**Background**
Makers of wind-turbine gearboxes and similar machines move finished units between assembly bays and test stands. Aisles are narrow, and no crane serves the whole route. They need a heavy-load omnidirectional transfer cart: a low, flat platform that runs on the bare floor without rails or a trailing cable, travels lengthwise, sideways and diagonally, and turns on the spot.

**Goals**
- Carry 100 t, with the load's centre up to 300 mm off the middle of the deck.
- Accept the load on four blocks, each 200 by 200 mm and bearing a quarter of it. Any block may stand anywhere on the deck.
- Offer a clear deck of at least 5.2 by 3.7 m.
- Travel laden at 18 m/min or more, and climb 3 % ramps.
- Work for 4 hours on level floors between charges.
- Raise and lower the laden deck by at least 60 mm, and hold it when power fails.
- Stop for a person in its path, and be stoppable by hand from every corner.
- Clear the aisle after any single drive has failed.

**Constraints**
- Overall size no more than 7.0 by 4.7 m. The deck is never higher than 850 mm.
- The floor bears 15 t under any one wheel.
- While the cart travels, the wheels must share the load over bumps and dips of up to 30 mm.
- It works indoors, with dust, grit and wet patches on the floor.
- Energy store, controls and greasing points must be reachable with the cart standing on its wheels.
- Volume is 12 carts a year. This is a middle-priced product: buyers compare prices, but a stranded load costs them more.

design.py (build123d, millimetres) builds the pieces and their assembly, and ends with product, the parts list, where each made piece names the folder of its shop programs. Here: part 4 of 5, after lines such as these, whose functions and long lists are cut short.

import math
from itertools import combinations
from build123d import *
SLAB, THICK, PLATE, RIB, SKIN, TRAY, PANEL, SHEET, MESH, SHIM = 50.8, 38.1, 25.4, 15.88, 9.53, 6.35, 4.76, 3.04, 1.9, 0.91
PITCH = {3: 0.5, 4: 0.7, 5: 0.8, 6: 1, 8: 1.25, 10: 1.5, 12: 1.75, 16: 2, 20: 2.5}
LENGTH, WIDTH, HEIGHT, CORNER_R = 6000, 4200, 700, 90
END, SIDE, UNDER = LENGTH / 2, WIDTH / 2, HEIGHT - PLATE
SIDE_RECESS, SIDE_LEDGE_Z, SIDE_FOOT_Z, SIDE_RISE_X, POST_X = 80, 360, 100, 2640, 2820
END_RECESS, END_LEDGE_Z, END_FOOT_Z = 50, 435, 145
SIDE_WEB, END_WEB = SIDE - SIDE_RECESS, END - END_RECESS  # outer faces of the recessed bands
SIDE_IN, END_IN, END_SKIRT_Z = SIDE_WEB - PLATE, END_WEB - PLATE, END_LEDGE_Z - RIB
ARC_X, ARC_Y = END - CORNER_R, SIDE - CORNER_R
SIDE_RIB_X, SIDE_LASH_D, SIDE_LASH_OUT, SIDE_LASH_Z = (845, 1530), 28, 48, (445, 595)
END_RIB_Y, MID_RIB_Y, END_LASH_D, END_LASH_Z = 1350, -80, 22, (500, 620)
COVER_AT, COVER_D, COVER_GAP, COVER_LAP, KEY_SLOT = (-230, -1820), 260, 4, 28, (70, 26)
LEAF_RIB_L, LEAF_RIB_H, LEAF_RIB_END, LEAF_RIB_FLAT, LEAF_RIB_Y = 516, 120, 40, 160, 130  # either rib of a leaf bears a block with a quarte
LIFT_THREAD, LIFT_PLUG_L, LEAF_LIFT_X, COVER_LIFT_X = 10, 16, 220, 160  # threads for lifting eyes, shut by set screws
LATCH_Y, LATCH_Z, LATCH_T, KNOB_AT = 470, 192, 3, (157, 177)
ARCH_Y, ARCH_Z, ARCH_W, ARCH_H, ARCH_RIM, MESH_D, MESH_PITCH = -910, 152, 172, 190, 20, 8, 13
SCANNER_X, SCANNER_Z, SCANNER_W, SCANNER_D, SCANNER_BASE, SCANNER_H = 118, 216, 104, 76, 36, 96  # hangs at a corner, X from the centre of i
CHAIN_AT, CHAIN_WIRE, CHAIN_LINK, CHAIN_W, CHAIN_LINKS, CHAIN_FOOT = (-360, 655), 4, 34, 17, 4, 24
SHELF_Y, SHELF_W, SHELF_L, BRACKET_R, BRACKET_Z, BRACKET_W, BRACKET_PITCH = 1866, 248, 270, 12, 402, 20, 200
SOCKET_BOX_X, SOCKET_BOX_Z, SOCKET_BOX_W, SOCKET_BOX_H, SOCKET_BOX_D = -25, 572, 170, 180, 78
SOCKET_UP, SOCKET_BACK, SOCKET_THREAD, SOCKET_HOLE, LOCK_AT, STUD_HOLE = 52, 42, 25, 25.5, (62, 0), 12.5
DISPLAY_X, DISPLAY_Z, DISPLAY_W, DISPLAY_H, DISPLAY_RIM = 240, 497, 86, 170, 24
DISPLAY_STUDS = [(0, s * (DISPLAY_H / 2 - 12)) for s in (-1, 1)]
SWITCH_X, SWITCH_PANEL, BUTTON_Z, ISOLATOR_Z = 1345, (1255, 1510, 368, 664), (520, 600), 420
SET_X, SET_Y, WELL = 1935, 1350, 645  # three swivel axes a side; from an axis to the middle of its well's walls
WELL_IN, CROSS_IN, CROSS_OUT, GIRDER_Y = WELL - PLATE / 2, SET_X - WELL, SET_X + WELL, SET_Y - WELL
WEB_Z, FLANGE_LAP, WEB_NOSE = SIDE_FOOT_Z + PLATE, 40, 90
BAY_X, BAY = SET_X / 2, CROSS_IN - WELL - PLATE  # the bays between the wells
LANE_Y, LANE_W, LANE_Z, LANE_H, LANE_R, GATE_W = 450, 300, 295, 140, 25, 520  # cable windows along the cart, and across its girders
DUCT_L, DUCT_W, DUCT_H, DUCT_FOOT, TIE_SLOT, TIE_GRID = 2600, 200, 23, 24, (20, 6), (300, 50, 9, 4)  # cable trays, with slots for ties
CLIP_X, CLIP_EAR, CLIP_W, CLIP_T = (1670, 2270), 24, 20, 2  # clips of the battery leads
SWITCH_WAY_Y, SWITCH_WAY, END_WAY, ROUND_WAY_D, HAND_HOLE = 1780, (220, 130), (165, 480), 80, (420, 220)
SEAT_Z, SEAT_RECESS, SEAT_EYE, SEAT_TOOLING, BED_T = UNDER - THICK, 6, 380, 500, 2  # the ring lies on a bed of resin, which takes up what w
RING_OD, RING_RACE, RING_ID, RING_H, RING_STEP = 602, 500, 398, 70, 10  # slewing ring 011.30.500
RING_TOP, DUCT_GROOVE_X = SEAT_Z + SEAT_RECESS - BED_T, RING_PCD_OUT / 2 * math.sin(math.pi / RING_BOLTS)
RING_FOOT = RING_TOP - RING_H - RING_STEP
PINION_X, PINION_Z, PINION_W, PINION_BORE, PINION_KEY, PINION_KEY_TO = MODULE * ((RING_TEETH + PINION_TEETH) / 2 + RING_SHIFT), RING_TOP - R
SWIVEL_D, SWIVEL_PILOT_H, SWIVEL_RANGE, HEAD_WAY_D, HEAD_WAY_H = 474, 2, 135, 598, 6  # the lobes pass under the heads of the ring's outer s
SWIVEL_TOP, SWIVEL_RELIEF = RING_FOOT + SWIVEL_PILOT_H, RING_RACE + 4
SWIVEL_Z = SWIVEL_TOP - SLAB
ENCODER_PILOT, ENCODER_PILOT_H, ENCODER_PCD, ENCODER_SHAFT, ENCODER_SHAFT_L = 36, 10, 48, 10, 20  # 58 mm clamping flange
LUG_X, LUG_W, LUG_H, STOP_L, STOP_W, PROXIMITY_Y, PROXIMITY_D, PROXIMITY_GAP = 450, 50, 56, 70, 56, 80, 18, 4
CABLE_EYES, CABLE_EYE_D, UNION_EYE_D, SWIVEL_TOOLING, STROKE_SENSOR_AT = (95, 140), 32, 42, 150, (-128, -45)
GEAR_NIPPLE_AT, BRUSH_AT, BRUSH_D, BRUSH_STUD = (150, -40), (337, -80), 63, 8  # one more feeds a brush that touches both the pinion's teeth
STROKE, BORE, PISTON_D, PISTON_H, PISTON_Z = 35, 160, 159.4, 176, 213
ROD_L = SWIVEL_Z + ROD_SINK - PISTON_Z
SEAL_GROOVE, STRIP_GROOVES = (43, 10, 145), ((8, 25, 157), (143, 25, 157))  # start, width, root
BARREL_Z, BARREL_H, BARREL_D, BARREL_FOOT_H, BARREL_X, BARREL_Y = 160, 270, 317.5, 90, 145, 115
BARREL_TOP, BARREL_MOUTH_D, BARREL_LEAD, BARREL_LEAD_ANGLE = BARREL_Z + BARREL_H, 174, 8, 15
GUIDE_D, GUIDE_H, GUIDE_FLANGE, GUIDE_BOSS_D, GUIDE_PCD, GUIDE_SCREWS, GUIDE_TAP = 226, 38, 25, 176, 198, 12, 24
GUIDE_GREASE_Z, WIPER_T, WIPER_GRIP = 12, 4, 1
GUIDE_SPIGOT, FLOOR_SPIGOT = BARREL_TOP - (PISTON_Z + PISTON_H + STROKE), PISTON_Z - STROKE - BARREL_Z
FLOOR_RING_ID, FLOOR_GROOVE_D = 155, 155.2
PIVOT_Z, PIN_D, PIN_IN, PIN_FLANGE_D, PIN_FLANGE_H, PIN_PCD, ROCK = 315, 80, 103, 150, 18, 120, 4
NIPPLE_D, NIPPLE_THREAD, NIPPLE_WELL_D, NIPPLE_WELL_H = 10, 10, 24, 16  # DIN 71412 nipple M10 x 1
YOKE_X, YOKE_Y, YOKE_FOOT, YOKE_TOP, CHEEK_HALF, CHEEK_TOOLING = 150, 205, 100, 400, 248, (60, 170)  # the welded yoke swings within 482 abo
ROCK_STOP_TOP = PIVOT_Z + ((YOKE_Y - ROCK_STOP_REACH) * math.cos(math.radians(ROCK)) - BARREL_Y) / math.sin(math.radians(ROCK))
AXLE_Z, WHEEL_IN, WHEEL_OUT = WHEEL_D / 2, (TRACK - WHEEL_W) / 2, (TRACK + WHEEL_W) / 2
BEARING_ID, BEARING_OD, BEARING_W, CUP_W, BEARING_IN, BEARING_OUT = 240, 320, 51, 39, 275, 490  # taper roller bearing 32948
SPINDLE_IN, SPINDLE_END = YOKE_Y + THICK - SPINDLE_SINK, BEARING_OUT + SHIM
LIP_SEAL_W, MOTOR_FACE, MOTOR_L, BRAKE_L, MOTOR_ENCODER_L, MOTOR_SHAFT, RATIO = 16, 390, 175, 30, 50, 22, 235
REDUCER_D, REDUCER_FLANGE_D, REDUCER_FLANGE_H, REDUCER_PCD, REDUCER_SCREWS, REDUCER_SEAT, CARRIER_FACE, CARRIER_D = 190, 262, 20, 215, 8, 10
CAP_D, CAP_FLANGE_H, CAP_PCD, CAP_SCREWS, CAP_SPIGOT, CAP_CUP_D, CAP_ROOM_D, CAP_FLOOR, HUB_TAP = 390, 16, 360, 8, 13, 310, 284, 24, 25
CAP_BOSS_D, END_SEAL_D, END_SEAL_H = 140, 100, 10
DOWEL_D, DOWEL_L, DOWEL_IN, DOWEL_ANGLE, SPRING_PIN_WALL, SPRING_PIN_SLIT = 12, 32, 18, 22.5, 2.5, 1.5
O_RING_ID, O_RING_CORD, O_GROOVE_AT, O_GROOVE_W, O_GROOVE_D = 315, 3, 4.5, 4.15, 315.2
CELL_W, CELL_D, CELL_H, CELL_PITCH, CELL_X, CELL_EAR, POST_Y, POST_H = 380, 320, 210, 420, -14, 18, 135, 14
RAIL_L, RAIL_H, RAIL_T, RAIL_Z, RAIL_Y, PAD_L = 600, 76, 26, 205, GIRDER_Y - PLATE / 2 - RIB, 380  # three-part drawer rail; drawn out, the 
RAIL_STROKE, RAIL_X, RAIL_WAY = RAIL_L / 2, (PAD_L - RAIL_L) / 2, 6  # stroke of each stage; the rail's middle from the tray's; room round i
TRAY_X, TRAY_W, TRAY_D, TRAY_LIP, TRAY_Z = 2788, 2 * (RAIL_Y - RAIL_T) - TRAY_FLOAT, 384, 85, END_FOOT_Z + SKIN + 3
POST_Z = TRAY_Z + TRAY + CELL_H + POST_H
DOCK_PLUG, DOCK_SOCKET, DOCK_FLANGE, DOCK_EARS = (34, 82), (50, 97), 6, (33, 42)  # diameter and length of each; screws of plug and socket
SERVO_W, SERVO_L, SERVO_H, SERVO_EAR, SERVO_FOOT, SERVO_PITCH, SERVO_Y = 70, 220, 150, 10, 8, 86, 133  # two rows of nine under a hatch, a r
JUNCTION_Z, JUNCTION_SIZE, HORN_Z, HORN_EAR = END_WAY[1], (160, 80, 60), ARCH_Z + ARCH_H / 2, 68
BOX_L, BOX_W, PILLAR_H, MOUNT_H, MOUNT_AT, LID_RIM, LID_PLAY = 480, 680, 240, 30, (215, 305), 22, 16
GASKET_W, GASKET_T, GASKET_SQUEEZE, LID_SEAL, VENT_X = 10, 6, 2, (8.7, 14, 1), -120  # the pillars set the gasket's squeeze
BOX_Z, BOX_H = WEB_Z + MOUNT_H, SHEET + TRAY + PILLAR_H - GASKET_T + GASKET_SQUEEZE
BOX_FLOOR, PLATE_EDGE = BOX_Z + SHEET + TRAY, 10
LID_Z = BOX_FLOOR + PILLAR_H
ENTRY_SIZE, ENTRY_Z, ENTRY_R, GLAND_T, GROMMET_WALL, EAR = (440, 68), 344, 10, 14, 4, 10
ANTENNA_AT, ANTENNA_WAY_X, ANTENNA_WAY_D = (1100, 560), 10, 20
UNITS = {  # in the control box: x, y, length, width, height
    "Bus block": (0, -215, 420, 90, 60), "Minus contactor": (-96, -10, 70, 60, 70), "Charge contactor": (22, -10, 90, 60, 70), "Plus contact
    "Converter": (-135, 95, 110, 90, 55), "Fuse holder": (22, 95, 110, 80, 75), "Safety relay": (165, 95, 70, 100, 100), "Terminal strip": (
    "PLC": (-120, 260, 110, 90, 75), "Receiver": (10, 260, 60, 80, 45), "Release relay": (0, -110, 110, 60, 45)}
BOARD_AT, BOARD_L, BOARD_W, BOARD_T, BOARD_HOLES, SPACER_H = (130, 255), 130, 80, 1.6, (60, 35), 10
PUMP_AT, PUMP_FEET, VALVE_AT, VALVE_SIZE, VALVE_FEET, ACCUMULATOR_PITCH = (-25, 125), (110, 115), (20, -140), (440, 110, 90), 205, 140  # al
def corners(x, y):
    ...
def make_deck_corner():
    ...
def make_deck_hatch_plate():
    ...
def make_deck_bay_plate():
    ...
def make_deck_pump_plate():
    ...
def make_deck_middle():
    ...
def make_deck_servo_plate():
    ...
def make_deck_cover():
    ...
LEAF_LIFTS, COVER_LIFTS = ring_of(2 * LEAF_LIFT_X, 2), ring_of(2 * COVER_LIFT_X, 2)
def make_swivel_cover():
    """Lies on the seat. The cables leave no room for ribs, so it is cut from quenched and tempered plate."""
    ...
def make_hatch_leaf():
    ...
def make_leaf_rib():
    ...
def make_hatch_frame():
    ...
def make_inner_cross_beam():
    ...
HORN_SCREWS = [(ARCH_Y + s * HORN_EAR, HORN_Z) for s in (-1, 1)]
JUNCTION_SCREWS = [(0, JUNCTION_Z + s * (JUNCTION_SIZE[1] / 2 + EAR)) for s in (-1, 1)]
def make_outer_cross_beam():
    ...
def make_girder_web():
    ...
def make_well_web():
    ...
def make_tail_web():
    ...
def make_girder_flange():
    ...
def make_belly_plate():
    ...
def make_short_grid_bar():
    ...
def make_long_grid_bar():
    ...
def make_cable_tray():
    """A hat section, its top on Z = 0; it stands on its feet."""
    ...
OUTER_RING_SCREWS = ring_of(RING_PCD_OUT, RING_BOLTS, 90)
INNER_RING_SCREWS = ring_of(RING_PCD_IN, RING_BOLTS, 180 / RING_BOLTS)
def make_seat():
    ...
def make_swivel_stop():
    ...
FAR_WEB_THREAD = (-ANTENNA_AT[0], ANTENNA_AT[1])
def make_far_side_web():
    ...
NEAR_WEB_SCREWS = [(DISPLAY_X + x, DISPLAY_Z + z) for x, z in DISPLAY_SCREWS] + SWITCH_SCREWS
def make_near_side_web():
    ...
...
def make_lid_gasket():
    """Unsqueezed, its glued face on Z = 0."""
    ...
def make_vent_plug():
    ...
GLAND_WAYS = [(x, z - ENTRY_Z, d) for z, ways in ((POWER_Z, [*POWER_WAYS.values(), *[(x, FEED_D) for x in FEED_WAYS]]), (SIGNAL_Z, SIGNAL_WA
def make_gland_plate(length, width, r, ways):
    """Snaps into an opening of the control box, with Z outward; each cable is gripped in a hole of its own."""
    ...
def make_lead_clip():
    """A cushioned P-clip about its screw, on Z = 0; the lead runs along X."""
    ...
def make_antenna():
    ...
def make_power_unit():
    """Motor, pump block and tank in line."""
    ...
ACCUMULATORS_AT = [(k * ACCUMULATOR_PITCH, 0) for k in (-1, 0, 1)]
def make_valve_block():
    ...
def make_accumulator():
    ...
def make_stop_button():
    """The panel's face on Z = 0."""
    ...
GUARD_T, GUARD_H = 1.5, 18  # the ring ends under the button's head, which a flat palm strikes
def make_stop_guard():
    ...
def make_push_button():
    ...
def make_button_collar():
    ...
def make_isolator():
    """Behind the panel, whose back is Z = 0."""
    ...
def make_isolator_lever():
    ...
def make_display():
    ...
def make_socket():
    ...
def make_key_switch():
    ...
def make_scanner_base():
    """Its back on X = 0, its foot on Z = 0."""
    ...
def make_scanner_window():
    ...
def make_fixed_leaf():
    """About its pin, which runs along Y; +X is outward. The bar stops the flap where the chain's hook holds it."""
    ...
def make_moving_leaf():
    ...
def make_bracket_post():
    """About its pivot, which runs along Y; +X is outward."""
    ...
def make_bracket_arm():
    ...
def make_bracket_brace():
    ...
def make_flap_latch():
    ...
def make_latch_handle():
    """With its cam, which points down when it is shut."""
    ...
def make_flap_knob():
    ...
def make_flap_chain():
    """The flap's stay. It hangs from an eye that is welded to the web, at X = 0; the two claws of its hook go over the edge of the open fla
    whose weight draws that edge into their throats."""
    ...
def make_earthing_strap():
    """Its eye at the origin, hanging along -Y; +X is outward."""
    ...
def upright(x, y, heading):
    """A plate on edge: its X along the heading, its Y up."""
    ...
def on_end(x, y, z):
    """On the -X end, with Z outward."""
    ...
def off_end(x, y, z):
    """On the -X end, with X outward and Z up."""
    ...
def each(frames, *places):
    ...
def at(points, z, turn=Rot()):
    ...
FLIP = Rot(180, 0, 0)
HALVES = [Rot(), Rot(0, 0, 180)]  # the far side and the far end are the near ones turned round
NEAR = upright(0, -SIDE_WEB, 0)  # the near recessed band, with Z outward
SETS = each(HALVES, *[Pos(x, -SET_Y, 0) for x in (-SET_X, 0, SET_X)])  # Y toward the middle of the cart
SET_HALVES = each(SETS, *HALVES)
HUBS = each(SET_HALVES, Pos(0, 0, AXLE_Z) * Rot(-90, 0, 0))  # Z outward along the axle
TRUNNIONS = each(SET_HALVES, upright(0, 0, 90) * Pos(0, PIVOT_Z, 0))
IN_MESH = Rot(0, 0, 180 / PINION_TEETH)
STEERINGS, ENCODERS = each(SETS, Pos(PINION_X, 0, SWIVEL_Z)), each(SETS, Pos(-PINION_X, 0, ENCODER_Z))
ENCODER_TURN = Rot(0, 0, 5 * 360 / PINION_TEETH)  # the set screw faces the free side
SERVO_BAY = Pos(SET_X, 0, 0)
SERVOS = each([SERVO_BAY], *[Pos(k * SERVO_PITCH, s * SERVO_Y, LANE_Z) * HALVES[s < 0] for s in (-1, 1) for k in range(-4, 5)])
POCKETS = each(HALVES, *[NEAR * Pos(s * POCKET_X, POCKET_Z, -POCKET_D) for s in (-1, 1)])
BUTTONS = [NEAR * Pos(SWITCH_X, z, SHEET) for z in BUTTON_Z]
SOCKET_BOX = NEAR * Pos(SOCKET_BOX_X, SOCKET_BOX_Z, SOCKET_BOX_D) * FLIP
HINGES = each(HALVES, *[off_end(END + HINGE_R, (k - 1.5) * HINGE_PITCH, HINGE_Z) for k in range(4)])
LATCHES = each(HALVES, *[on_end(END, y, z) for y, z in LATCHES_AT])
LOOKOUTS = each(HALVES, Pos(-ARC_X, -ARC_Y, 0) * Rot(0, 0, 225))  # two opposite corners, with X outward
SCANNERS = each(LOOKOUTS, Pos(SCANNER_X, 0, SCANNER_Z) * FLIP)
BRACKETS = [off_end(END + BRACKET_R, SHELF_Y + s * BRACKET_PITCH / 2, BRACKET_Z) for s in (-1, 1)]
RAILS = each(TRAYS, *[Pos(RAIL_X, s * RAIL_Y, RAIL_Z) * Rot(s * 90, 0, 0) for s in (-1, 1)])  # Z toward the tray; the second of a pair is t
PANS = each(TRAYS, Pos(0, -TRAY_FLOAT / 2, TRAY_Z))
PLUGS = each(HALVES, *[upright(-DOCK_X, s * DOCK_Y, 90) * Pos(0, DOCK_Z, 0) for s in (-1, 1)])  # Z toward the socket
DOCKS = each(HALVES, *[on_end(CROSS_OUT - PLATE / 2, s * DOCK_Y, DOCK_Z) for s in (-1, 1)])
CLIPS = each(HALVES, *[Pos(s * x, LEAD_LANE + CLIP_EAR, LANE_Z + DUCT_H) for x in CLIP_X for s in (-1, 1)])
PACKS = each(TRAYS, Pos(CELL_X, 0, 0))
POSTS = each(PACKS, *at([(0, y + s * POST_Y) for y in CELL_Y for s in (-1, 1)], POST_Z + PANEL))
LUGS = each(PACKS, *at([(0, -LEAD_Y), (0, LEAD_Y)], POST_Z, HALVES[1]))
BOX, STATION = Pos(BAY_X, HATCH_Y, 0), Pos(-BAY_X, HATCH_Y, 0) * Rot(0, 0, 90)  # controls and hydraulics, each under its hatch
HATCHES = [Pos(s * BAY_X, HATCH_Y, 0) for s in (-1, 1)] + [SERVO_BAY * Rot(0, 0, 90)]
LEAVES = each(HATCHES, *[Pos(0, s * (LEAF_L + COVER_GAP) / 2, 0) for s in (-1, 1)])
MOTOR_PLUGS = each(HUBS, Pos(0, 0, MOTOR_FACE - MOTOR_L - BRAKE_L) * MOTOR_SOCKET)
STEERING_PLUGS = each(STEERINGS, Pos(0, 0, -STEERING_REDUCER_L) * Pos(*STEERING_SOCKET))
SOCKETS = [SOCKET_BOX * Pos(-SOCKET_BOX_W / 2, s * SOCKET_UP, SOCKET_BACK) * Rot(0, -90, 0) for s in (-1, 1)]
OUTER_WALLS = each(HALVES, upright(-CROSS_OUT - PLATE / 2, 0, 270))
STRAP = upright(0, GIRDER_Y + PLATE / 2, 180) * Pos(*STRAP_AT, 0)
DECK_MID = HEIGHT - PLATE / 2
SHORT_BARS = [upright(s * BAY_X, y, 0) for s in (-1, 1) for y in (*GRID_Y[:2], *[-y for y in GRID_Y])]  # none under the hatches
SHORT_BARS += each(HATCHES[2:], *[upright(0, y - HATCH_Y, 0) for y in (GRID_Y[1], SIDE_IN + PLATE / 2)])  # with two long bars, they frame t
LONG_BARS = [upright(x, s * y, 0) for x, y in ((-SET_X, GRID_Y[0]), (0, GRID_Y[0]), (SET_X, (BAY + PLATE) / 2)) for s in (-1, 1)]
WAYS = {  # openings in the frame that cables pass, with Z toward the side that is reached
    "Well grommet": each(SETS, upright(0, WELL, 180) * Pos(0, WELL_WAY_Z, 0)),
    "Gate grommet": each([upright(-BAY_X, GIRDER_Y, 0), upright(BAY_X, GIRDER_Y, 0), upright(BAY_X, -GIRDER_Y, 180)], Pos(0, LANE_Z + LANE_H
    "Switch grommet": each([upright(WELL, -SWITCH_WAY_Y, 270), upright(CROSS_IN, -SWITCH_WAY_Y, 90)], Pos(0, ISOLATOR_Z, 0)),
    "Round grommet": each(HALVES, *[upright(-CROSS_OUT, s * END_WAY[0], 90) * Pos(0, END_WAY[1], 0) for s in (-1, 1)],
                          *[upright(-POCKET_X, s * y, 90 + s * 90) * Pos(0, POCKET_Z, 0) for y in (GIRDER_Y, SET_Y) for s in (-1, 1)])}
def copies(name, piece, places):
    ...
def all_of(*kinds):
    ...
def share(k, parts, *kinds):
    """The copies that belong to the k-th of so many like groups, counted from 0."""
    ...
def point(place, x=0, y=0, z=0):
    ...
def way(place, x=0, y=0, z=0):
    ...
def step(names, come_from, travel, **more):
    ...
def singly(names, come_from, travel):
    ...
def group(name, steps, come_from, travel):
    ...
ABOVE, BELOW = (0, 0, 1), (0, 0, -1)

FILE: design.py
def frame_order():
    """Welded upside down, on the deck; the grommets go in after painting."""
    steps = [{"put": ["Deck middle-1"]}, *singly(all_of("Deck servo plate", "Deck corner", "Deck hatch plate", "Deck bay plate", "Deck pump plate"), BELOW, 60)]
    for kinds in (("Seat", "Hatch frame"), ("Swivel stop",), ("Inner cross beam", "Outer cross beam"), ("Well web", "Girder web", "Tail web"), ("Long grid bar", "Rail pad", "Dock plate"), ("Short grid bar",),
                  ("Girder flange", "Battery shelf", "Box carrier", "Pump carrier", "Servo carrier"), ("Belly plate",)):
        steps.append(step(all_of(*kinds), BELOW, 700))
    for k, half in enumerate(HALVES):
        steps.append(step(share(k, 2, "Cable tray"), way(half, -1), END))
        steps += [step([n], way(half, y=-1), 200) for n in [("Near side web-1", "Far side web-1")[k], *share(k, 2, "Corner side web", "Right side skirt", "Left side skirt")]]
        steps += [step(share(k, 2, kind), way(half, y=-1), 200) for kind in ("Side rib", "Side closer", "Stop pocket")]
    for k, half in enumerate(HALVES):
        steps += [step(share(k, 2, *kinds), way(half, -1), 200) for kinds in (("End web",), ("End ledge",), ("End rib", "Middle rib", "Flap chain"), ("End skirt", "Horn skirt"), ("End closer",))]
    for k, half in enumerate(HALVES):
        steps += [step(share(k, 2, kind), way(half, s, -1), 300) for kind, s in (("Right corner plate", 1), ("Left corner plate", -1), ("Scanner hood", -1))]
    steps += group("socket box", [{"put": ["Socket box-1"]}, step(all_of("Socket box end"), (0, 1, 0), 90)], (0, -1, 0), 120)
    steps += group("shelf", [{"put": ["Folding shelf-1"]}, *[step(share(i, 2, "Bracket post", "Bracket arm", "Bracket brace"), BELOW, 30) for i in (0, 1)]], (-1, 0, 0), 50)
    by_cover = lambda spot: [[0, COVER_AT[1] - spot[1], 0], [COVER_AT[0] - spot[0], 0, 0], [0, 0, 260]]
    steps += [step(all_of("Plus socket", "Minus socket"), (-1, 0, 0), 40), step(["Key switch-1"], (0, -1, 0), 40),
              *[{"put": [n], "path": [[30, 0, 0], [0, 0, rise], *by_cover(point(SOCKETS[0] * Pos(0, 0, -30)))]} for n, rise in zip(all_of("Socket nut"), (-20, 20))],
              {"put": ["Key nut-1"], "path": by_cover(point(SOCKET_BOX, *LOCK_AT))}]
    return steps + [step([n], way(place, z=1), 50) for kind, places in WAYS.items() for n, place in zip(all_of(kind), places)]


def set_order(k):
    """One wheel set: the ring on its bed, the cylinder with the swivel plate, what goes in through the deck's opening, then the yoke with its wheels."""
    own, place = lambda *kinds: share(k, len(SETS), *kinds), SETS[k]
    strut = [{"put": own("Cylinder barrel")}, *[step([n], way(TRUNNIONS[2 * k + i], z=1), 60) for i, n in enumerate(own("Trunnion bush"))], step(own("Guide dowel"), ABOVE, 40),
             *group(f"floor {k + 1}", [{"put": own("Barrel floor")}, step(own("Floor O-ring"), ABOVE, 20)], BELOW, 30), step(own("Floor screw, thread lock"), BELOW, 60),
             *group(f"piston {k + 1}", [{"put": own("Piston rod")}, step(own("Piston seal"), BELOW, 60), {"put": own("Guide strip"), "in_place": "wound"}], ABOVE, 260),
             step(own("Guide cap"), ABOVE, 120), step(own("Guide screw, thread lock"), ABOVE, 90), step(own("Rod wiper"), ABOVE, 70),
             *[step([n], way(place * spot, z=1), 30) for n, spot in zip(own("Guide union"), GUIDE_PORTS)],
             *group(f"plate {k + 1}", [{"put": own("Swivel plate")}, step(own("Swivel lug"), ABOVE, 20), step(own("Eye grommet"), ABOVE, 70), step(own("Grease nipple", "Grease brush"), ABOVE, 20)], ABOVE, 40),
             step(own("Rod screw, thread lock"), ABOVE, 100),
             step(own("Swivel encoder", "Encoder shaft"), BELOW, 120), step(own("Encoder screw, thread lock"), ABOVE, 70), step(own("Encoder pinion"), ABOVE, 50),
             step(own("Pinion set screw, thread lock"), way(place * ENCODER_TURN, 1), 50), step(own("Proximity switch"), BELOW, 110), step(own("Proximity nut"), ABOVE, 50)]
    from_deck = [*group(f"union {k + 1}", [{"put": own("Rotary union")}, step(own("Bonded seal"), BELOW, 20)], ABOVE, 220), step(own("Stroke sensor"), ABOVE, 220), step(own("Sensor nut"), ABOVE, 160),
                 {"put": own("Ring nipple"), "path": [way(place, -40), [0, 0, 130]]}]
    cheeks, sides = own("Yoke cheek"), own("Yoke side")
    yoke = [{"put": cheeks[:1]}]
    for i in (0, 1):
        out = way(HUBS[2 * k + i], z=1)
        yoke += group(f"yoke side {2 * k + i + 1}", [{"put": [sides[i]]}, step([own("Rocker stop")[i]], [-v for v in out], 30)], way(place, -1), 40)
    yoke.append(step(cheeks[1:], way(place, -1), 40))
    for j in (2 * k, 2 * k + 1):
        mine, out, back = lambda *kinds: share(j, len(HUBS), *kinds), way(HUBS[j], z=1), way(HUBS[j], z=-1)
        yoke += [step(mine("Spindle"), out, 50), step(mine("Spindle screw, thread lock"), back, 70)]
        yoke += group(f"wheel {j + 1}", [{"put": mine("Wheel core")}, step(mine("Tyre"), out, 280), step(mine("Hub dowel"), out, 40), step([mine("Bearing cup")[0], mine("Bearing cone")[0]], back, 90), step(mine("Lip seal"), back, 40)], out, 280)
        yoke += [step([mine("Bearing cup")[1], mine("Bearing cone")[1]], out, 90), step(mine("Bearing shim"), out, 30)]
        yoke += group(f"wheel drive {j + 1}", [{"put": mine("Reducer housing", "Reducer sun", "Reducer carrier")}, step(mine("Drive motor", "Drive rotor", "Drive brake", "Drive encoder"), back, 80), step(mine("Motor screw, thread lock"), back, 300)], out, 420)
        yoke += [step(mine("Reducer dowel"), out, 60), step(mine("Reducer screw, thread lock"), out, 70), *group(f"hub cap {j + 1}", [{"put": mine("Hub cap")}, step(mine("Hub O-ring"), back, 20)], out, 80), step(mine("Hub screw, thread lock", "End seal"), out, 80),
                 step(mine("Motor plug"), way(MOTOR_PLUGS[j], z=1), 150)]
    steps = [{"put": own("Ring bed"), "in_place": "poured"}, step(own("Outer race", "Inner race"), BELOW, 700), step(own("Outer ring screw, thread lock"), BELOW, 120),
             *group(f"strut {k + 1}", strut, BELOW, 700), step(own("Inner ring screw, thread lock"), BELOW, 90), *from_deck,
             *[step(share(j, len(HUBS), "Trunnion shim"), way(TRUNNIONS[j], z=1), 20) for j in (2 * k, 2 * k + 1)], *group(f"yoke {k + 1}", yoke, BELOW, 600)]
    for j in (2 * k, 2 * k + 1):
        steps += [step(share(j, len(HUBS), kind), way(TRUNNIONS[j], z=1), travel) for kind, travel in (("Trunnion pin", 110), ("Pin screw, thread lock", 50), ("Pin union", 30))]
    steering = [{"put": own("Steering reducer", "Steering motor", "Steering shaft")}, *[step(own(kind), ABOVE, 70) for kind in ("Steering pinion", "Pinion washer", "Pinion screw, thread lock")], step(own("Steering plug"), ABOVE, 20)]
    return steps + [*group(f"steering {k + 1}", steering, BELOW, 700), step(own("Steering screw, thread lock"), BELOW, 200)]


def outfit_order():
    """The hydraulics, the controls and the servo drives are lowered through their hatches."""
    front = (0, -1, 0)
    inside = [{"put": ["Control box-1"]}, step(["Box front-1", "Box back-1"], ABOVE, 280), step(["Mounting plate-1"], ABOVE, 280), step(["Gland plate-1"], front, 20), step(["Antenna grommet-1", "Vent plug-1"], (0, 1, 0), 20),
              step(all_of(*UNITS, "Spacer"), ABOVE, 280), step(all_of("Unit screw", "Output board"), ABOVE, 280), step(all_of("Board screw"), ABOVE, 280)]
    steps = [step(all_of(*kinds), ABOVE, 620) for kinds in (("Power unit", "Valve block"), ("Pump screw", "Valve screw"), ("Accumulator",), ("Rubber mount",))] + group("controls", inside, ABOVE, 620)
    steps += [step(all_of("Lid pillar"), ABOVE, 620), *group("lid", [{"put": ["Box lid-1"]}, step(["Lid gasket-1"], BELOW, 30)], ABOVE, 620)]
    for kind in ("Lead clip", "Clip screw"):  # through the servo drives' hatch, and at the other end from below
        steps += [{"put": [n], "path": [[0, 0, 40], way(place, y=-300), [0, 0, math.copysign(400, point(place)[0])]]} for n, place in zip(all_of(kind), CLIPS)]
    steps += [step(all_of(kind), ABOVE, 620) for kind in ("Lid seal", "Lid screw", "Servo drive", "Servo screw")] + [step(["Antenna-1"], (0, 1, 0), 100)]
    steps += [step(["Earthing strap-1"], BELOW, 100), step(["Strap screw-1"], (0, 1, 0), 40)]
    for k, half in enumerate(HALVES):
        own, out, back = lambda *kinds: share(k, 2, *kinds), way(half, -1), way(half, 1)
        steps += [{"put": own(kind), "path": [way(half, -100), [0, 0, -160], way(half, -450)]} for kind in ("Junction box", "Junction screw")]
        steps += [step(own("Battery socket"), out, 560), step(own("Dock screw"), out, 560),
                  step(own("Horn"), BELOW, 300), step(own("Horn screw"), out, 60), step(own("Horn grille"), out, 30), step(own("Grille screw"), out, 30),
                  step(own("Scanner base", "Scanner window"), BELOW, 100), step(own("Scanner screw"), ABOVE, 90),
                  step(own("Stop guard"), way(half, y=-1), 120), step(own("Stop button"), way(half, y=-1), 160), step(own("Stop nut"), way(half, y=1), 50)]
        pack = [{"put": own("Battery tray")}, step(own("Plug post"), ABOVE, 80), step(own("Battery plug"), back, 20), step(own("Plug screw, thread lock"), out, 30)]
        for i, screws in enumerate(("Tray screw, thread lock", "Shoulder screw, thread lock"), 2 * k):
            pack += [step(share(i, 4, "Fixed rail", "Middle rail", "Tray rail"), way(RAILS[i], z=-1), 30), step(own(screws), way(RAILS[i], z=1), 40)]
        for m in range(3 * k, 3 * k + 3):
            pack += [step(share(m, 6, "Battery module"), ABOVE, 250), step(share(m, 6, "Module screw"), ABOVE, 250)]
        pack += [step(own(*kinds), ABOVE, 40) for kinds in (("Battery link", "Main fuse", "Cable lug"), ("Terminal washer",), ("Terminal screw",), ("Link cover", "Lug boot"))]
        flap = [{"put": own("Battery flap")}, *[step(share(i, 8, "Fixed leaf", "Moving leaf"), out, 30) for i in range(4 * k, 4 * k + 4)], step(own("Flap knob"), out, 30), step(own("Knob nut"), back, 20)]
        steps += [*group(f"battery {k + 1}", pack, out, RAIL_L + 70), *[step(share(i, 4, "Rail screw, thread lock"), way(RAILS[i], z=-1), 70) for i in (2 * k, 2 * k + 1)], *group(f"flap {k + 1}", flap, out, 50)]
        steps += [step(share(i, 4, "Flap latch", "Latch handle"), out, 50, turn={"at": point(LATCHES[i]), "axis": out, "angle": 90}) for i in (2 * k, 2 * k + 1)] + [step(own("Latch screw"), out, 30)]
    display = [{"put": ["Display panel-1"]}, step(["Display-1"], front, 40), step(all_of("Display screw"), (0, 1, 0), 30)]
    switches = [{"put": ["Switch panel-1"]}, step(all_of("Button collar"), front, 30), step(all_of("Push button"), front, 60), step(all_of("Button nut", "Isolator"), (0, 1, 0), 60), step(["Isolator lever-1"], front, 40)]
    steps += [*group("display", display, front, 130), *group("switches", switches, front, 200), step(all_of("Panel screw"), front, 100)]
    for k in range(len(LEAVES)):
        steps += group(f"leaf {k + 1}", [{"put": [f"Hatch leaf-{k + 1}"]}, step(share(k, len(LEAVES), "Leaf rib"), BELOW, 30)], ABOVE, 180)
    return steps + [step(all_of("Deck cover", "Swivel cover"), ABOVE, 50), step(all_of("Blanking screw"), ABOVE, 30)]


if __name__ == "__main__":
    assembly = Compound(children=[
        *copies("Deck middle", make_deck_middle(), [Pos(0, 0, DECK_MID)]),  # Deck middle
        *copies("Deck servo plate", make_deck_servo_plate(), [Pos(0, 0, DECK_MID)]),  # Deck servo plate
        *copies("Deck corner", make_deck_corner(), [Pos(0, 0, DECK_MID)]),  # Deck corner
        *copies("Deck bay plate", make_deck_bay_plate(), [Pos(0, 0, DECK_MID)]),  # Deck bay plate
        *copies("Deck pump plate", make_deck_pump_plate(), [Pos(0, 0, DECK_MID)]),  # Deck pump plate
        *copies("Deck hatch plate", make_deck_hatch_plate(), [Pos(0, 0, DECK_MID)]),  # Deck hatch plate
        *copies("Deck cover", make_deck_cover(), [Pos(*COVER_AT, DECK_MID)]),  # Deck cover
        *copies("Swivel cover", make_swivel_cover(), each(SETS, Pos(0, 0, DECK_MID))),  # Swivel cover
        *copies("Hatch frame", make_hatch_frame(), each(HATCHES, Pos(0, 0, UNDER - PLATE / 2))),  # Hatch frame
        *copies("Hatch leaf", make_hatch_leaf(), each(LEAVES, Pos(0, 0, DECK_MID))),  # Hatch leaf
        *copies("Leaf rib", make_leaf_rib(), each(LEAVES, *[upright(0, s * LEAF_RIB_Y, 0) * Pos(0, UNDER, 0) for s in (-1, 1)])),  # Leaf rib
        *copies("Blanking screw", make_set_screw(LIFT_THREAD, LIFT_PLUG_L), each(LEAVES, *at(LEAF_LIFTS, HEIGHT)) + each(SETS, *at(COVER_LIFTS, HEIGHT))),  # Blanking screw
        *copies("Inner cross beam", make_inner_cross_beam(), each(HALVES, upright(-CROSS_IN, 0, 90), upright(-WELL, 0, 90))),  # Inner cross beam
        *copies("Outer cross beam", make_outer_cross_beam(), each(HALVES, upright(-CROSS_OUT, 0, 90))),  # Outer cross beam
        *copies("Girder web", make_girder_web(), [upright(x, y, 0) for x, y in corners(BAY_X, GIRDER_Y)]),  # Girder web
        *copies("Well web", make_well_web(), each(SETS, upright(0, WELL, 180))),  # Well web
        *copies("Tail web", make_tail_web(), each(HALVES, *[upright(0, s * y, 180) for y in (GIRDER_Y, SET_Y) for s in (1, -1)])),  # Tail web
        *copies("Girder flange", make_girder_flange(), each(HALVES, Pos(0, 0, WEB_Z - PLATE / 2))),  # Girder flange
        *copies("Belly plate", make_belly_plate(), each(HALVES, Pos(0, 0, WEB_Z - PLATE / 2))),  # Belly plate
        *copies("Short grid bar", make_short_grid_bar(), SHORT_BARS),  # Short grid bar
        *copies("Long grid bar", make_long_grid_bar(), LONG_BARS),  # Long grid bar
        *copies("Cable tray", make_cable_tray(), each(HALVES, *at([(-DUCT_L / 2, s * LANE_Y) for s in (-1, 1)], LANE_Z + DUCT_H, FLIP))),  # Cable tray
        *copies("Seat", make_seat(), each(SETS, Pos(0, 0, SEAT_Z))),  # Seat
        *copies("Swivel stop", make_swivel_stop(), each(SETS, *[Rot(0, 0, s * SWIVEL_RANGE) * Pos(-LUG_X, -s * (LUG_W + STOP_L) / 2, SEAT_Z - THICK / 2) for s in (-1, 1)])),  # Swivel stop
        *copies("Near side web", make_near_side_web(), [NEAR * Pos(0, 0, -PLATE / 2)]),  # Near side web
        *copies("Far side web", make_far_side_web(), [HALVES[1] * NEAR * Pos(0, 0, -PLATE / 2)]),  # Far side web
        *copies("Corner side web", make_corner_side_web(), each(HALVES, *[upright(0, PLATE / 2 - SIDE_WEB, heading) for heading in (180, 0)])),  # Corner side web
        *copies("Right side skirt", make_right_side_skirt(), each(HALVES, Pos(0, -SIDE, 0))),  # Right side skirt
        *copies("Left side skirt", make_left_side_skirt(), each(HALVES, Pos(0, -SIDE, 0))),  # Left side skirt
        *copies("Side rib", make_side_rib(), each(HALVES, *[upright(s * x, -SIDE_WEB, 270) for x in SIDE_RIB_X for s in (-1, 1)])),  # Side rib
        *copies("Side closer", make_side_closer(), each(HALVES, *[upright(s * (POST_X + SKIN / 2), -SIDE_WEB, 270) for s in (-1, 1)])),  # Side closer
        *copies("Right corner plate", make_right_corner_plate(), each(HALVES, Pos(ARC_X, -ARC_Y, 0))),  # Right corner plate
        *copies("Left corner plate", make_left_corner_plate(), each(HALVES, Pos(-ARC_X, -ARC_Y, 0))),  # Left corner plate
        *copies("End web", make_end_web(), each(HALVES, upright(PLATE / 2 - END_WEB, 0, 90))),  # End web
        *copies("End ledge", make_end_ledge(), each(HALVES, off_end(0, 0, END_LEDGE_Z - RIB / 2))),  # End ledge
        *copies("End rib", make_end_rib(), each(HALVES, *[upright(-END_WEB, s * END_RIB_Y, 180) for s in (-1, 1)])),  # End rib
        *copies("Middle rib", make_middle_rib(), each(HALVES, upright(-END_WEB, MID_RIB_Y, 180))),  # Middle rib
        *copies("End closer", make_end_closer(), each(HALVES, *[upright(-END_WEB, s * (SIDE_IN + SKIN / 2), 180) for s in (-1, 1)])),  # End closer
        *copies("End skirt", make_end_skirt(), each(HALVES, upright(SKIN / 2 - END, 0, 90))),  # End skirt
        *copies("Horn skirt", make_horn_skirt(), each(HALVES, upright(SKIN / 2 - END, 0, 270))),  # Horn skirt
        *copies("Battery shelf", make_battery_shelf(), each(HALVES, off_end(0, 0, END_FOOT_Z + SKIN / 2))),  # Battery shelf
        *copies("Rail pad", make_rail_pad(), each(RAILS, Pos(-RAIL_X, 0, -RIB / 2))),  # Rail pad
        *copies("Dock plate", make_dock_plate(), [place * Pos(0, 0, -SKIN / 2) * Rot(0, 180 * (k % 2), 0) for k, place in enumerate(DOCKS)]),  # Dock plate
        *copies("Scanner hood", make_scanner_hood(), each(LOOKOUTS, Pos(0, 0, SCANNER_Z + SKIN / 2))),  # Scanner hood
        *copies("Stop pocket", make_stop_pocket(), POCKETS),  # Stop pocket
        *copies("Socket box", make_socket_box(), [SOCKET_BOX]),  # Socket box
        *copies("Socket box end", make_socket_box_end(), each([SOCKET_BOX], *[upright(0, s * (SOCKET_BOX_H - PANEL) / 2, 0) for s in (-1, 1)])),  # Socket box end
        # swivels
        *copies("Ring bed", make_ring_bed(), each(SETS, Pos(0, 0, RING_TOP))),  # Ring bed
        *copies("Outer race", make_outer_race(), each(SETS, Pos(0, 0, RING_TOP - RING_H))),  # Outer race
        *copies("Inner race", make_inner_race(), each(SETS, Pos(0, 0, RING_FOOT))),  # Inner race
        *copies("Outer ring screw, thread lock", make_hex_bolt(16, 100, 24, 10), each(SETS, *at(OUTER_RING_SCREWS, RING_TOP - RING_H, FLIP))),  # Outer ring screw, thread lock
        *copies("Inner ring screw, thread lock", make_cap_screw(16, 70), each(SETS, *at(INNER_RING_SCREWS, SWIVEL_Z, FLIP))),  # Inner ring screw, thread lock
        *copies("Swivel plate", make_swivel_plate(), each(SETS, Pos(0, 0, SWIVEL_Z))),  # Swivel plate
        *copies("Ring nipple", make_grease_nipple(), each(SETS, Pos(0, 0, RING_FOOT) * RING_PORT)),  # Ring nipple
        *copies("Grease nipple", make_grease_nipple(), each(SETS, *at(NIPPLES_AT, SWIVEL_TOP))),  # Grease nipple
        *copies("Grease brush", make_grease_brush(), each(SETS, Pos(*BRUSH_AT, SWIVEL_TOP))),  # Grease brush
        *copies("Swivel lug", make_swivel_lug(), each(SETS, Pos(0, 0, SWIVEL_TOP) * upright(-LUG_X, 0, 90))),  # Swivel lug
        *copies("Proximity switch", make_barrel_sensor(PROXIMITY_L), each(SETS, *at(PROXIMITY_AT, PROXIMITY_TOP))),  # Proximity switch
        *copies("Proximity nut", make_nut(PROXIMITY_D, 24, 4), each(SETS, *at(PROXIMITY_AT, SWIVEL_TOP))),  # Proximity nut
        *copies("Stroke sensor", make_barrel_sensor(STROKE_SENSOR_L), each(SETS, Pos(*STROKE_SENSOR_AT, STROKE_SENSOR_Z) * FLIP)),  # Stroke sensor
        *copies("Sensor nut", make_nut(PROXIMITY_D, 24, 4), each(SETS, Pos(*STROKE_SENSOR_AT, SWIVEL_TOP))),  # Sensor nut
        *copies("Eye grommet", make_grommet(CABLE_EYE_D, CABLE_EYE_D, SLAB), each(SETS, *at(corners(*CABLE_EYES), SWIVEL_Z + SLAB / 2))),  # Eye grommet
        *copies("Steering reducer", make_steering_reducer(), STEERINGS),  # Steering reducer
        *copies("Steering motor", make_steering_motor(), each(STEERINGS, Pos(0, 0, -STEERING_REDUCER_L))),  # Steering motor
        *copies("Steering shaft", make_steering_shaft(), each(STEERINGS, IN_MESH)),  # Steering shaft
        *copies("Steering screw, thread lock", make_cap_screw(10, 35), each(STEERINGS, *at(GEARHEAD_SCREWS, -15, FLIP))),  # Steering screw, thread lock
        *copies("Steering plug", make_motor_plug(), STEERING_PLUGS),  # Steering plug
        *copies("Steering pinion", make_steering_pinion(), each(STEERINGS, Pos(0, 0, STEERING_SHOULDER) * IN_MESH)),  # Steering pinion
        *copies("Pinion washer", make_sleeve(13, 50, 3), each(STEERINGS, Pos(0, 0, STEERING_SHOULDER + PINION_W))),  # Pinion washer
        *copies("Pinion screw, thread lock", make_cap_screw(12, 25), each(STEERINGS, Pos(0, 0, STEERING_SHOULDER + PINION_W + 3))),  # Pinion screw, thread lock
        *copies("Swivel encoder", make_swivel_encoder(), ENCODERS),  # Swivel encoder
        *copies("Encoder shaft", make_encoder_shaft(), each(ENCODERS, ENCODER_TURN)),  # Encoder shaft
        *copies("Encoder screw, thread lock", make_cap_screw(4, 16), each(SETS, *at(ENCODER_SCREWS, SWIVEL_TOP))),  # Encoder screw, thread lock
        *copies("Encoder pinion", make_encoder_pinion(), each(ENCODERS, ENCODER_TURN * Pos(0, 0, ENCODER_GEAR_TOP) * FLIP)),  # Encoder pinion
        *copies("Pinion set screw, thread lock", make_set_screw(5, 10), each(ENCODERS, ENCODER_TURN * Pos(ENCODER_SHAFT / 2 + 9.5, 0, ENCODER_GEAR_TOP - SET_SCREW_Z) * Rot(0, 90, 0))),  # Pinion set screw, thread lock
        # suspension and rockers
        *copies("Piston rod", make_piston_rod(), each(SETS, Pos(0, 0, PISTON_Z))),  # Piston rod
        *copies("Piston seal", make_piston_seal(), each(SETS, Pos(0, 0, PISTON_Z + SEAL_GROOVE[0] + 1))),  # Piston seal
        *copies("Guide strip", make_sleeve(STRIP_GROOVES[0][2], BORE - 0.06, STRIP_GROOVES[0][1] - 0.1), each(SETS, *[Pos(0, 0, PISTON_Z + g[0]) for g in STRIP_GROOVES])),  # Guide strip
        *copies("Rod screw, thread lock", make_cap_screw(20, 70), each(SETS, *at(ROD_SCREWS, SWIVEL_TOP))),  # Rod screw, thread lock
        *copies("Rotary union", make_rotary_union(), each(SETS, Pos(0, 0, UNION_Z))),  # Rotary union
        *copies("Bonded seal", make_sleeve(*BONDED_SEAL), each(SETS, Pos(0, 0, PISTON_Z + ROD_L))),  # Bonded seal
        *copies("Cylinder barrel", make_cylinder_barrel(), each(SETS, Pos(0, 0, BARREL_Z))),  # Cylinder barrel
        *copies("Barrel floor", make_barrel_floor(), each(SETS, Pos(0, 0, BARREL_Z))),  # Barrel floor
        *copies("Floor O-ring", make_o_ring(FLOOR_RING_ID), each(SETS, Pos(0, 0, BARREL_Z + FLOOR_SPIGOT - O_GROOVE_AT - O_GROOVE_W / 2))),  # Floor O-ring
        *copies("Floor screw, thread lock", make_cap_screw(12, 45), each(SETS, *at(GUIDE_SCREWS_AT, BARREL_Z - GUIDE_FLANGE, FLIP))),  # Floor screw, thread lock
        *copies("Guide cap", make_guide_cap(), each(SETS, Pos(0, 0, BARREL_TOP))),  # Guide cap
        *copies("Guide screw, thread lock", make_cap_screw(12, 45), each(SETS, *at(GUIDE_SCREWS_AT, BARREL_TOP + GUIDE_FLANGE))),  # Guide screw, thread lock
        *copies("Guide dowel", make_dowel(), each(SETS, *at(GUIDE_DOWELS_AT, BARREL_TOP - DOWEL_IN))),  # Guide dowel
        *copies("Guide union", make_line_union(), each(each(SETS, Pos(0, 0, BARREL_TOP)), *GUIDE_PORTS)),  # Guide union
        *copies("Rod wiper", make_rod_wiper(), each(SETS, Pos(0, 0, BARREL_TOP + GUIDE_H + WIPER_T / 2))),  # Rod wiper

        *copies("Trunnion shim", make_trunnion_shim(), each(TRUNNIONS, Pos(0, 0, YOKE_X - 0.1 - MESH / 2))),  # Trunnion shim
        *copies("Trunnion bush", make_trunnion_bush(), each(TRUNNIONS, Pos(0, 0, BARREL_X))),  # Trunnion bush
        *copies("Trunnion pin", make_trunnion_pin(), each(TRUNNIONS, Pos(0, 0, YOKE_X + THICK))),  # Trunnion pin
        *copies("Pin screw, thread lock", make_cap_screw(12, 40), each(TRUNNIONS, *at(PIN_SCREWS, YOKE_X + THICK + PIN_FLANGE_H))),  # Pin screw, thread lock
        *copies("Pin union", make_line_union(), each(TRUNNIONS, Pos(0, 0, YOKE_X + THICK + PIN_FLANGE_H - NIPPLE_WELL_H))),  # Pin union
        *copies("Yoke cheek", make_yoke_cheek(), each(TRUNNIONS, Pos(0, 0, YOKE_X + THICK / 2))),  # Yoke cheek
        *copies("Yoke side", make_yoke_side(), each(HUBS, Pos(0, 0, YOKE_Y + THICK / 2) * Rot(0, 0, 180))),  # Yoke side
        *copies("Rocker stop", make_rocker_stop(), each(SET_HALVES, Pos(0, YOKE_Y, ROCK_STOP_TOP - PLATE / 2))),  # Rocker stop
        # wheels
        *copies("Spindle", make_spindle(), each(HUBS, Pos(0, 0, SPINDLE_IN))),  # Spindle
        *copies("Spindle screw, thread lock", make_cap_screw(16, 60), each(HUBS, *at(SPINDLE_SCREWS_AT, YOKE_Y, FLIP))),  # Spindle screw, thread lock
        *copies("Bearing cone", make_bearing_cone(), each(HUBS, Pos(0, 0, BEARING_IN), Pos(0, 0, BEARING_OUT) * FLIP)),  # Bearing cone
        *copies("Bearing cup", make_bearing_cup(), each(HUBS, Pos(0, 0, BEARING_IN), Pos(0, 0, BEARING_OUT) * FLIP)),  # Bearing cup
        *copies("Bearing shim", make_bearing_shim(), each(HUBS, Pos(0, 0, BEARING_OUT + SHIM / 2))),  # Bearing shim
        *copies("Lip seal", make_lip_seal(), each(HUBS, Pos(0, 0, WHEEL_IN + 2))),  # Lip seal
        *copies("Wheel core", make_wheel_core(), each(HUBS, Pos(0, 0, WHEEL_IN))),  # Wheel core
        *copies("Tyre", make_tyre(), each(HUBS, Pos(0, 0, WHEEL_IN))),  # Tyre
        *copies("Hub cap", make_hub_cap(), each(HUBS, Pos(0, 0, WHEEL_OUT))),  # Hub cap
        *copies("Hub O-ring", make_o_ring(O_RING_ID), each(HUBS, Pos(0, 0, WHEEL_OUT - CAP_SPIGOT + O_GROOVE_AT + O_GROOVE_W / 2))),  # Hub O-ring
        *copies("Hub dowel", make_dowel(), each(HUBS, *at(DOWELS_AT, WHEEL_OUT - DOWEL_IN))),  # Hub dowel
        *copies("Hub screw, thread lock", make_cap_screw(12, 35), each(HUBS, *at(CAP_SCREWS_AT, WHEEL_OUT + CAP_FLANGE_H))),  # Hub screw, thread lock
        *copies("End seal", make_end_seal(), each(HUBS, Pos(0, 0, WHEEL_OUT + CAP_TOP - END_SEAL_H))),  # End seal
        *copies("Reducer housing", make_reducer_housing(), each(HUBS, Pos(0, 0, MOTOR_FACE))),  # Reducer housing
        *copies("Reducer sun", make_reducer_sun(), each(HUBS, Pos(0, 0, MOTOR_FACE))),  # Reducer sun
        *copies("Reducer carrier", make_reducer_carrier(), each(HUBS, Pos(0, 0, MOTOR_FACE))),  # Reducer carrier
        *copies("Reducer screw, thread lock", make_cap_screw(12, 40), each(HUBS, *at(REDUCER_SCREWS_AT, SPINDLE_END + REDUCER_FLANGE_H))),  # Reducer screw, thread lock
        *copies("Reducer dowel", make_spring_pin(), each(HUBS, *at(REDUCER_DOWELS_AT, SPINDLE_END - DOWEL_IN))),  # Reducer dowel
        *copies("Drive motor", make_drive_motor(), each(HUBS, Pos(0, 0, MOTOR_FACE))),  # Drive motor
        *copies("Drive rotor", make_drive_rotor(), each(HUBS, Pos(0, 0, MOTOR_FACE))),  # Drive rotor
        *copies("Drive brake", make_drive_brake(), each(HUBS, Pos(0, 0, MOTOR_FACE - MOTOR_L))),  # Drive brake
        *copies("Drive encoder", make_drive_encoder(), each(HUBS, Pos(0, 0, MOTOR_FACE - MOTOR_L - BRAKE_L))),  # Drive encoder
        *copies("Motor plug", make_motor_plug(), MOTOR_PLUGS),  # Motor plug
        *copies("Motor screw, thread lock", make_cap_screw(8, 30), each(HUBS, *at(FLANGE_SCREWS, MOTOR_FACE - 12, FLIP))),  # Motor screw, thread lock
        # batteries
        *copies("Battery tray", make_battery_tray(), PANS),  # Battery tray
        *copies("Plug post", make_plug_post(), each(PLUGS, Pos(0, 0, -TRAY / 2))),  # Plug post
        *copies("Battery plug", make_battery_plug(), PLUGS),  # Battery plug
        *copies("Plug screw, thread lock", make_button_screw(12), each(PLUGS, *at(PLUG_SCREWS, -TRAY, FLIP))),  # Plug screw, thread lock
        *copies("Battery socket", make_battery_socket(), DOCKS),  # Battery socket
        *copies("Dock screw", make_cap_screw(6, 16), each(DOCKS, *at(DOCK_SCREWS, DOCK_FLANGE))),  # Dock screw
        *copies("Lead clip", make_lead_clip(), CLIPS),  # Lead clip
        *copies("Clip screw", make_cap_screw(5, 10), each(CLIPS, Pos(0, 0, CLIP_T))),  # Clip screw
        *copies("Fixed rail", make_fixed_rail(), RAILS),  # Fixed rail
        *copies("Middle rail", make_middle_rail(), RAILS),  # Middle rail
        *copies("Tray rail", make_tray_rail(), RAILS),  # Tray rail
        *copies("Rail screw, thread lock", make_cap_screw(8, 50), each(RAILS, *at(FIXED_RAIL_HOLES, -RIB - PLATE, FLIP))),  # Rail screw, thread lock
        *copies("Tray screw, thread lock", make_cap_screw(8, 16), each(RAILS[::2], *at(TRAY_RAIL_HOLES, RAIL_T + TRAY))),  # Tray screw, thread lock
        *copies("Shoulder screw, thread lock", make_shoulder_screw(), each(RAILS[1::2], *at(TRAY_RAIL_HOLES, RAIL_T))),  # Shoulder screw, thread lock
        *copies("Battery module", make_battery_module(), each(PACKS, *[Pos(0, y, TRAY_Z + TRAY) for y in CELL_Y])),  # Battery module
        *copies("Module screw", make_cap_screw(6, 12), each(PANS, *at(TRAY_CELL_SCREWS, TRAY + 6))),  # Module screw
        *copies("Battery link", make_battery_link(), each(PACKS, Pos(0, -CELL_PITCH / 2, POST_Z + PANEL / 2))),  # Battery link
        *copies("Main fuse", make_main_fuse(), each(PACKS, Pos(0, CELL_PITCH / 2, POST_Z + PANEL / 2))),  # Main fuse
        *copies("Cable lug", make_cable_lug(), LUGS),  # Cable lug
        *copies("Terminal washer", make_sleeve(10.5, 23, 2.5), POSTS),  # Terminal washer
        *copies("Terminal screw", make_cap_screw(10, 20), each(POSTS, Pos(0, 0, 2.5))),  # Terminal screw
        *copies("Link cover", make_link_cover(), each(PACKS, *[Pos(0, s * CELL_PITCH / 2, POST_Z) for s in (-1, 1)])),  # Link cover
        *copies("Lug boot", make_lug_boot(), LUGS),  # Lug boot
        # controls and hydraulics
        *copies("Servo carrier", make_servo_carrier(), [SERVO_BAY * Pos(0, 0, LANE_Z - SKIN / 2)]),  # Servo carrier
        *copies("Servo drive", make_servo_drive(), SERVOS),  # Servo drive
        *copies("Servo screw", make_cap_screw(6, 16), each(SERVOS, *at(SERVO_EARS, SERVO_FOOT))),  # Servo screw
        *copies("Box carrier", make_box_carrier(), [BOX * Pos(0, 0, WEB_Z - SKIN / 2)]),  # Box carrier
        *copies("Pump carrier", make_pump_carrier(), [STATION * Pos(0, 0, WEB_Z - SKIN / 2)]),  # Pump carrier
        *copies("Rubber mount", make_rubber_mount(), each([BOX], *at(corners(*MOUNT_AT), WEB_Z))),  # Rubber mount
        *copies("Lid pillar", make_spacer(8, 13, PILLAR_H, 20, 16), each([BOX], *at(corners(*MOUNT_AT), BOX_FLOOR))),  # Lid pillar
        *copies("Antenna", make_antenna(), [HALVES[1] * NEAR * Pos(*FAR_WEB_THREAD, 0)]),  # Antenna
        *copies("Mounting plate", make_mounting_plate(), [BOX * Pos(0, 0, BOX_FLOOR - TRAY / 2)]),  # Mounting plate
        *copies("Control box", make_control_box(), [BOX * Pos(0, 0, BOX_Z)]),  # Control box
        *copies("Box front", make_box_front(), [BOX * upright(0, (SHEET - BOX_W) / 2, 0) * Pos(0, BOX_Z, 0)]),  # Box front
        *copies("Box back", make_box_back(), [BOX * upright(0, (BOX_W - SHEET) / 2, 0) * Pos(0, BOX_Z, 0)]),  # Box back
        *copies("Vent plug", make_vent_plug(), [BOX * upright(VENT_X, BOX_W / 2, 180) * Pos(0, ENTRY_Z, 0)]),  # Vent plug
        *copies("Box lid", make_box_lid(), [BOX * Pos(0, 0, LID_Z + SHEET) * FLIP]),  # Box lid
        *copies("Lid gasket", make_lid_gasket(), [BOX * Pos(0, 0, LID_Z)]),  # Lid gasket
        *copies("Lid seal", make_sleeve(*LID_SEAL), each([BOX], *at(corners(*MOUNT_AT), LID_Z + SHEET))),  # Lid seal
        *copies("Lid screw", make_cap_screw(8, 16), each([BOX], *at(corners(*MOUNT_AT), LID_Z + SHEET + LID_SEAL[2]))),  # Lid screw
        *copies("Gland plate", make_gland_plate(*ENTRY_SIZE, ENTRY_R, GLAND_WAYS), [BOX * upright(0, -BOX_W / 2, 0) * Pos(0, ENTRY_Z, 0)]),  # Gland plate
        *copies("Antenna grommet", make_gland_plate(ANTENNA_WAY_D, ANTENNA_WAY_D, 0, [(0, 0, 5)]), [BOX * upright(ANTENNA_WAY_X, BOX_W / 2, 180) * Pos(0, ENTRY_Z, 0)]),  # Antenna grommet
        *copies("Well grommet", make_well_grommet(), WAYS["Well grommet"]),  # Well grommet
        *copies("Gate grommet", make_grommet(GATE_W, LANE_H, PLATE, LANE_R), WAYS["Gate grommet"]),  # Gate grommet
        *copies("Switch grommet", make_grommet(*SWITCH_WAY, PLATE), WAYS["Switch grommet"]),  # Switch grommet
        *copies("Round grommet", make_grommet(ROUND_WAY_D, ROUND_WAY_D, PLATE), WAYS["Round grommet"]),  # Round grommet
        *copies("Bus block", make_terminal_unit("Bus block"), [BOX * Pos(*UNITS["Bus block"][:2], BOX_FLOOR)]),  # Bus block
        *copies("Terminal strip", make_terminal_unit("Terminal strip"), [BOX * Pos(*UNITS["Terminal strip"][:2], BOX_FLOOR)]),  # Terminal strip
        *copies("Safety relay", make_terminal_unit("Safety relay"), [BOX * Pos(*UNITS["Safety relay"][:2], BOX_FLOOR)]),  # Safety relay
        *copies("Receiver", make_terminal_unit("Receiver"), [BOX * Pos(*UNITS["Receiver"][:2], BOX_FLOOR)]),  # Receiver
        *copies("Release relay", make_terminal_unit("Release relay"), [BOX * Pos(*UNITS["Release relay"][:2], BOX_FLOOR)]),  # Release relay
        *copies("PLC", make_terminal_unit("PLC"), [BOX * Pos(*UNITS["PLC"][:2], BOX_FLOOR)]),  # PLC
        *copies("Converter", make_terminal_unit("Converter"), [BOX * Pos(*UNITS["Converter"][:2], BOX_FLOOR)]),  # Converter
        *copies("Minus contactor", make_stud_unit("Minus contactor", 40), [BOX * Pos(*UNITS["Minus contactor"][:2], BOX_FLOOR)]),  # Minus contactor
        *copies("Plus contactor", make_stud_unit("Plus contactor", 40), [BOX * Pos(*UNITS["Plus contactor"][:2], BOX_FLOOR)]),  # Plus contactor
        *copies("Charge contactor", make_terminal_unit("Charge contactor"), [BOX * Pos(*UNITS["Charge contactor"][:2], BOX_FLOOR)]),  # Charge contactor
        *copies("Fuse holder", make_terminal_unit("Fuse holder"), [BOX * Pos(*UNITS["Fuse holder"][:2], BOX_FLOOR)]),  # Fuse holder
        *copies("Unit screw", make_cap_screw(5, 10), each([BOX], *at(UNIT_SCREWS, BOX_FLOOR + 4))),  # Unit screw
        *copies("Spacer", make_spacer(3, 5.5, SPACER_H, 6, 7), each([BOX], *at(SPACERS_AT, BOX_FLOOR))),  # Spacer
        *copies("Output board", make_output_board(), [BOX * Pos(*BOARD_AT, BOX_FLOOR + SPACER_H)]),  # Output board
        *copies("Board screw", make_cap_screw(3, 6), each([BOX], *at(SPACERS_AT, BOX_FLOOR + SPACER_H + BOARD_T))),  # Board screw
        *copies("Power unit", make_power_unit(), [STATION * Pos(*PUMP_AT, WEB_Z)]),  # Power unit
        *copies("Pump screw", make_cap_screw(8, 16), each([STATION], *at(PUMP_SCREWS, WEB_Z + 8))),  # Pump screw
        *copies("Valve block", make_valve_block(), [STATION * Pos(*VALVE_AT, WEB_Z)]),  # Valve block
        *copies("Valve screw", make_cap_screw(8, 25), each([STATION], *at(VALVE_SCREWS, WEB_Z + 16))),  # Valve screw
        *copies("Accumulator", make_accumulator(), each([STATION * Pos(*VALVE_AT, 0)], *at(ACCUMULATORS_AT, WEB_Z + VALVE_SIZE[2]))),  # Accumulator
        # fittings on the ends
        *copies("Battery flap", make_battery_flap(), each(HALVES, upright(PANEL / 2 - END, 0, 90))),  # Battery flap
        *copies("Fixed leaf", make_fixed_leaf(), HINGES),  # Fixed leaf
        *copies("Moving leaf", make_moving_leaf(), HINGES),  # Moving leaf
        *copies("Flap latch", make_flap_latch(), LATCHES),  # Flap latch
        *copies("Latch handle", make_latch_handle(), LATCHES),  # Latch handle
        *copies("Latch screw", make_cap_screw(4, 8), each(HALVES, *[on_end(END + LATCH_T, y, z) for y, z in LATCH_SCREWS])),  # Latch screw
        *copies("Knob nut", make_nut(6, 10, 5.2), each(HALVES, on_end(END - PANEL, *KNOB_AT) * FLIP)),  # Knob nut
        *copies("Flap knob", make_flap_knob(), each(HALVES, on_end(END, *KNOB_AT))),  # Flap knob
        *copies("Flap chain", make_flap_chain(), each(HALVES, off_end(END_WEB, *CHAIN_AT))),  # Flap chain
        *copies("Scanner base", make_scanner_base(), SCANNERS),  # Scanner base
        *copies("Scanner window", make_scanner_window(), SCANNERS),  # Scanner window
        *copies("Scanner screw", make_cap_screw(6, 20), each(LOOKOUTS, *at(HOOD_SCREWS, SCANNER_Z + SKIN))),  # Scanner screw
        *copies("Horn grille", make_horn_grille(), each(HALVES, on_end(END + MESH / 2, ARCH_Y, ARCH_Z))),  # Horn grille
        *copies("Grille screw", make_button_screw(10), each(HALVES, *[on_end(END + MESH, -y, z) for y, z in HORN_SKIRT_SCREWS])),  # Grille screw
        *copies("Horn", make_horn(), each(OUTER_WALLS, Pos(-ARCH_Y, HORN_Z, 0))),  # Horn
        *copies("Horn screw", make_cap_screw(6, 16), each(OUTER_WALLS, *[Pos(-y, z, 4) for y, z in HORN_SCREWS])),  # Horn screw
        *copies("Junction box", make_junction_box(), each(OUTER_WALLS, Pos(0, JUNCTION_Z, 0) * Rot(0, 0, 90))),  # Junction box
        *copies("Junction screw", make_cap_screw(6, 16), each(OUTER_WALLS, *at(JUNCTION_SCREWS, 4))),  # Junction screw
        *copies("Folding shelf", make_folding_shelf(), [off_end(END, SHELF_Y, BRACKET_Z + BRACKET_R + PANEL / 2)]),  # Folding shelf
        *copies("Bracket post", make_bracket_post(), BRACKETS),  # Bracket post
        *copies("Bracket arm", make_bracket_arm(), BRACKETS),  # Bracket arm
        *copies("Bracket brace", make_bracket_brace(), BRACKETS),  # Bracket brace
        *copies("Earthing strap", make_earthing_strap(), [STRAP]),  # Earthing strap
        *copies("Strap screw", make_cap_screw(8, 16), [STRAP * Pos(0, 0, 4)]),  # Strap screw
        # fittings on the sides
        *copies("Stop guard", make_stop_guard(), each(POCKETS, Pos(0, 0, SHEET))),  # Stop guard
        *copies("Stop button", make_stop_button(), each(POCKETS, Pos(0, 0, SHEET + GUARD_T))),  # Stop button
        *copies("Stop nut", make_nut(22, 27, 6), each(POCKETS, FLIP)),  # Stop nut
        *copies("Minus socket", make_socket(), SOCKETS[:1]),  # Minus socket
        *copies("Plus socket", make_socket(), SOCKETS[1:]),  # Plus socket
        *copies("Socket nut", make_nut(SOCKET_THREAD, 30, 5), each(SOCKETS, Pos(0, 0, -PANEL) * FLIP)),  # Socket nut
        *copies("Key nut", make_nut(12, 18, 6), [SOCKET_BOX * Pos(*LOCK_AT, PANEL)]),  # Key nut
        *copies("Key switch", make_key_switch(), [SOCKET_BOX * Pos(*LOCK_AT, 0) * FLIP]),  # Key switch
        *copies("Display panel", make_display_panel(), [NEAR * Pos(DISPLAY_X, DISPLAY_Z, SHEET / 2)]),  # Display panel
        *copies("Display", make_display(), [NEAR * Pos(DISPLAY_X, DISPLAY_Z, SHEET)]),  # Display
        *copies("Display screw", make_cap_screw(5, 10), each([NEAR * Pos(DISPLAY_X, DISPLAY_Z, 0)], *at(DISPLAY_STUDS, 0, FLIP))),  # Display screw
        *copies("Switch panel", make_switch_panel(), [NEAR * Pos(0, 0, SHEET / 2)]),  # Switch panel
        *copies("Button collar", make_button_collar(), BUTTONS),  # Button collar
        *copies("Push button", make_push_button(), BUTTONS),  # Push button
        *copies("Button nut", make_nut(22, 27, 6), each(BUTTONS, Pos(0, 0, -SHEET) * FLIP)),  # Button nut
        *copies("Isolator", make_isolator(), [NEAR * Pos(SWITCH_X, ISOLATOR_Z, 0)]),  # Isolator
        *copies("Isolator lever", make_isolator_lever(), [NEAR * Pos(SWITCH_X, ISOLATOR_Z, SHEET)]),  # Isolator lever
        *copies("Panel screw", make_button_screw(10), each([NEAR], *at(NEAR_WEB_SCREWS, SHEET))),  # Panel screw
    ])

    ORANGE, BLACK, S355, S235 = "#ee8f08 paint", "black paint", "structural steel S355", "mild steel S235"
    made = lambda name, material, finish, **more: {name: {"folder": name.lower().replace(" ", "_"), "material": material, "finish": finish, **more}}
    bought = lambda name, finish, grams, material="steel", **more: {"bought": name, "finish": finish, "grams": grams, "material": material, **more}
    thread = lambda male, d, start, end, pitch=None: {"male": male, "d": d, "pitch": pitch or PITCH[d], "from": list(start), "to": list(end)}
    tapped = lambda d, points, z0, z1, pitch=None: [thread(False, d, (x, y, z0), (x, y, z1), pitch) for x, y in points]
    stud = lambda d, z0, z1, pitch=None: [thread(True, d, (0, 0, z0), (0, 0, z1), pitch)]
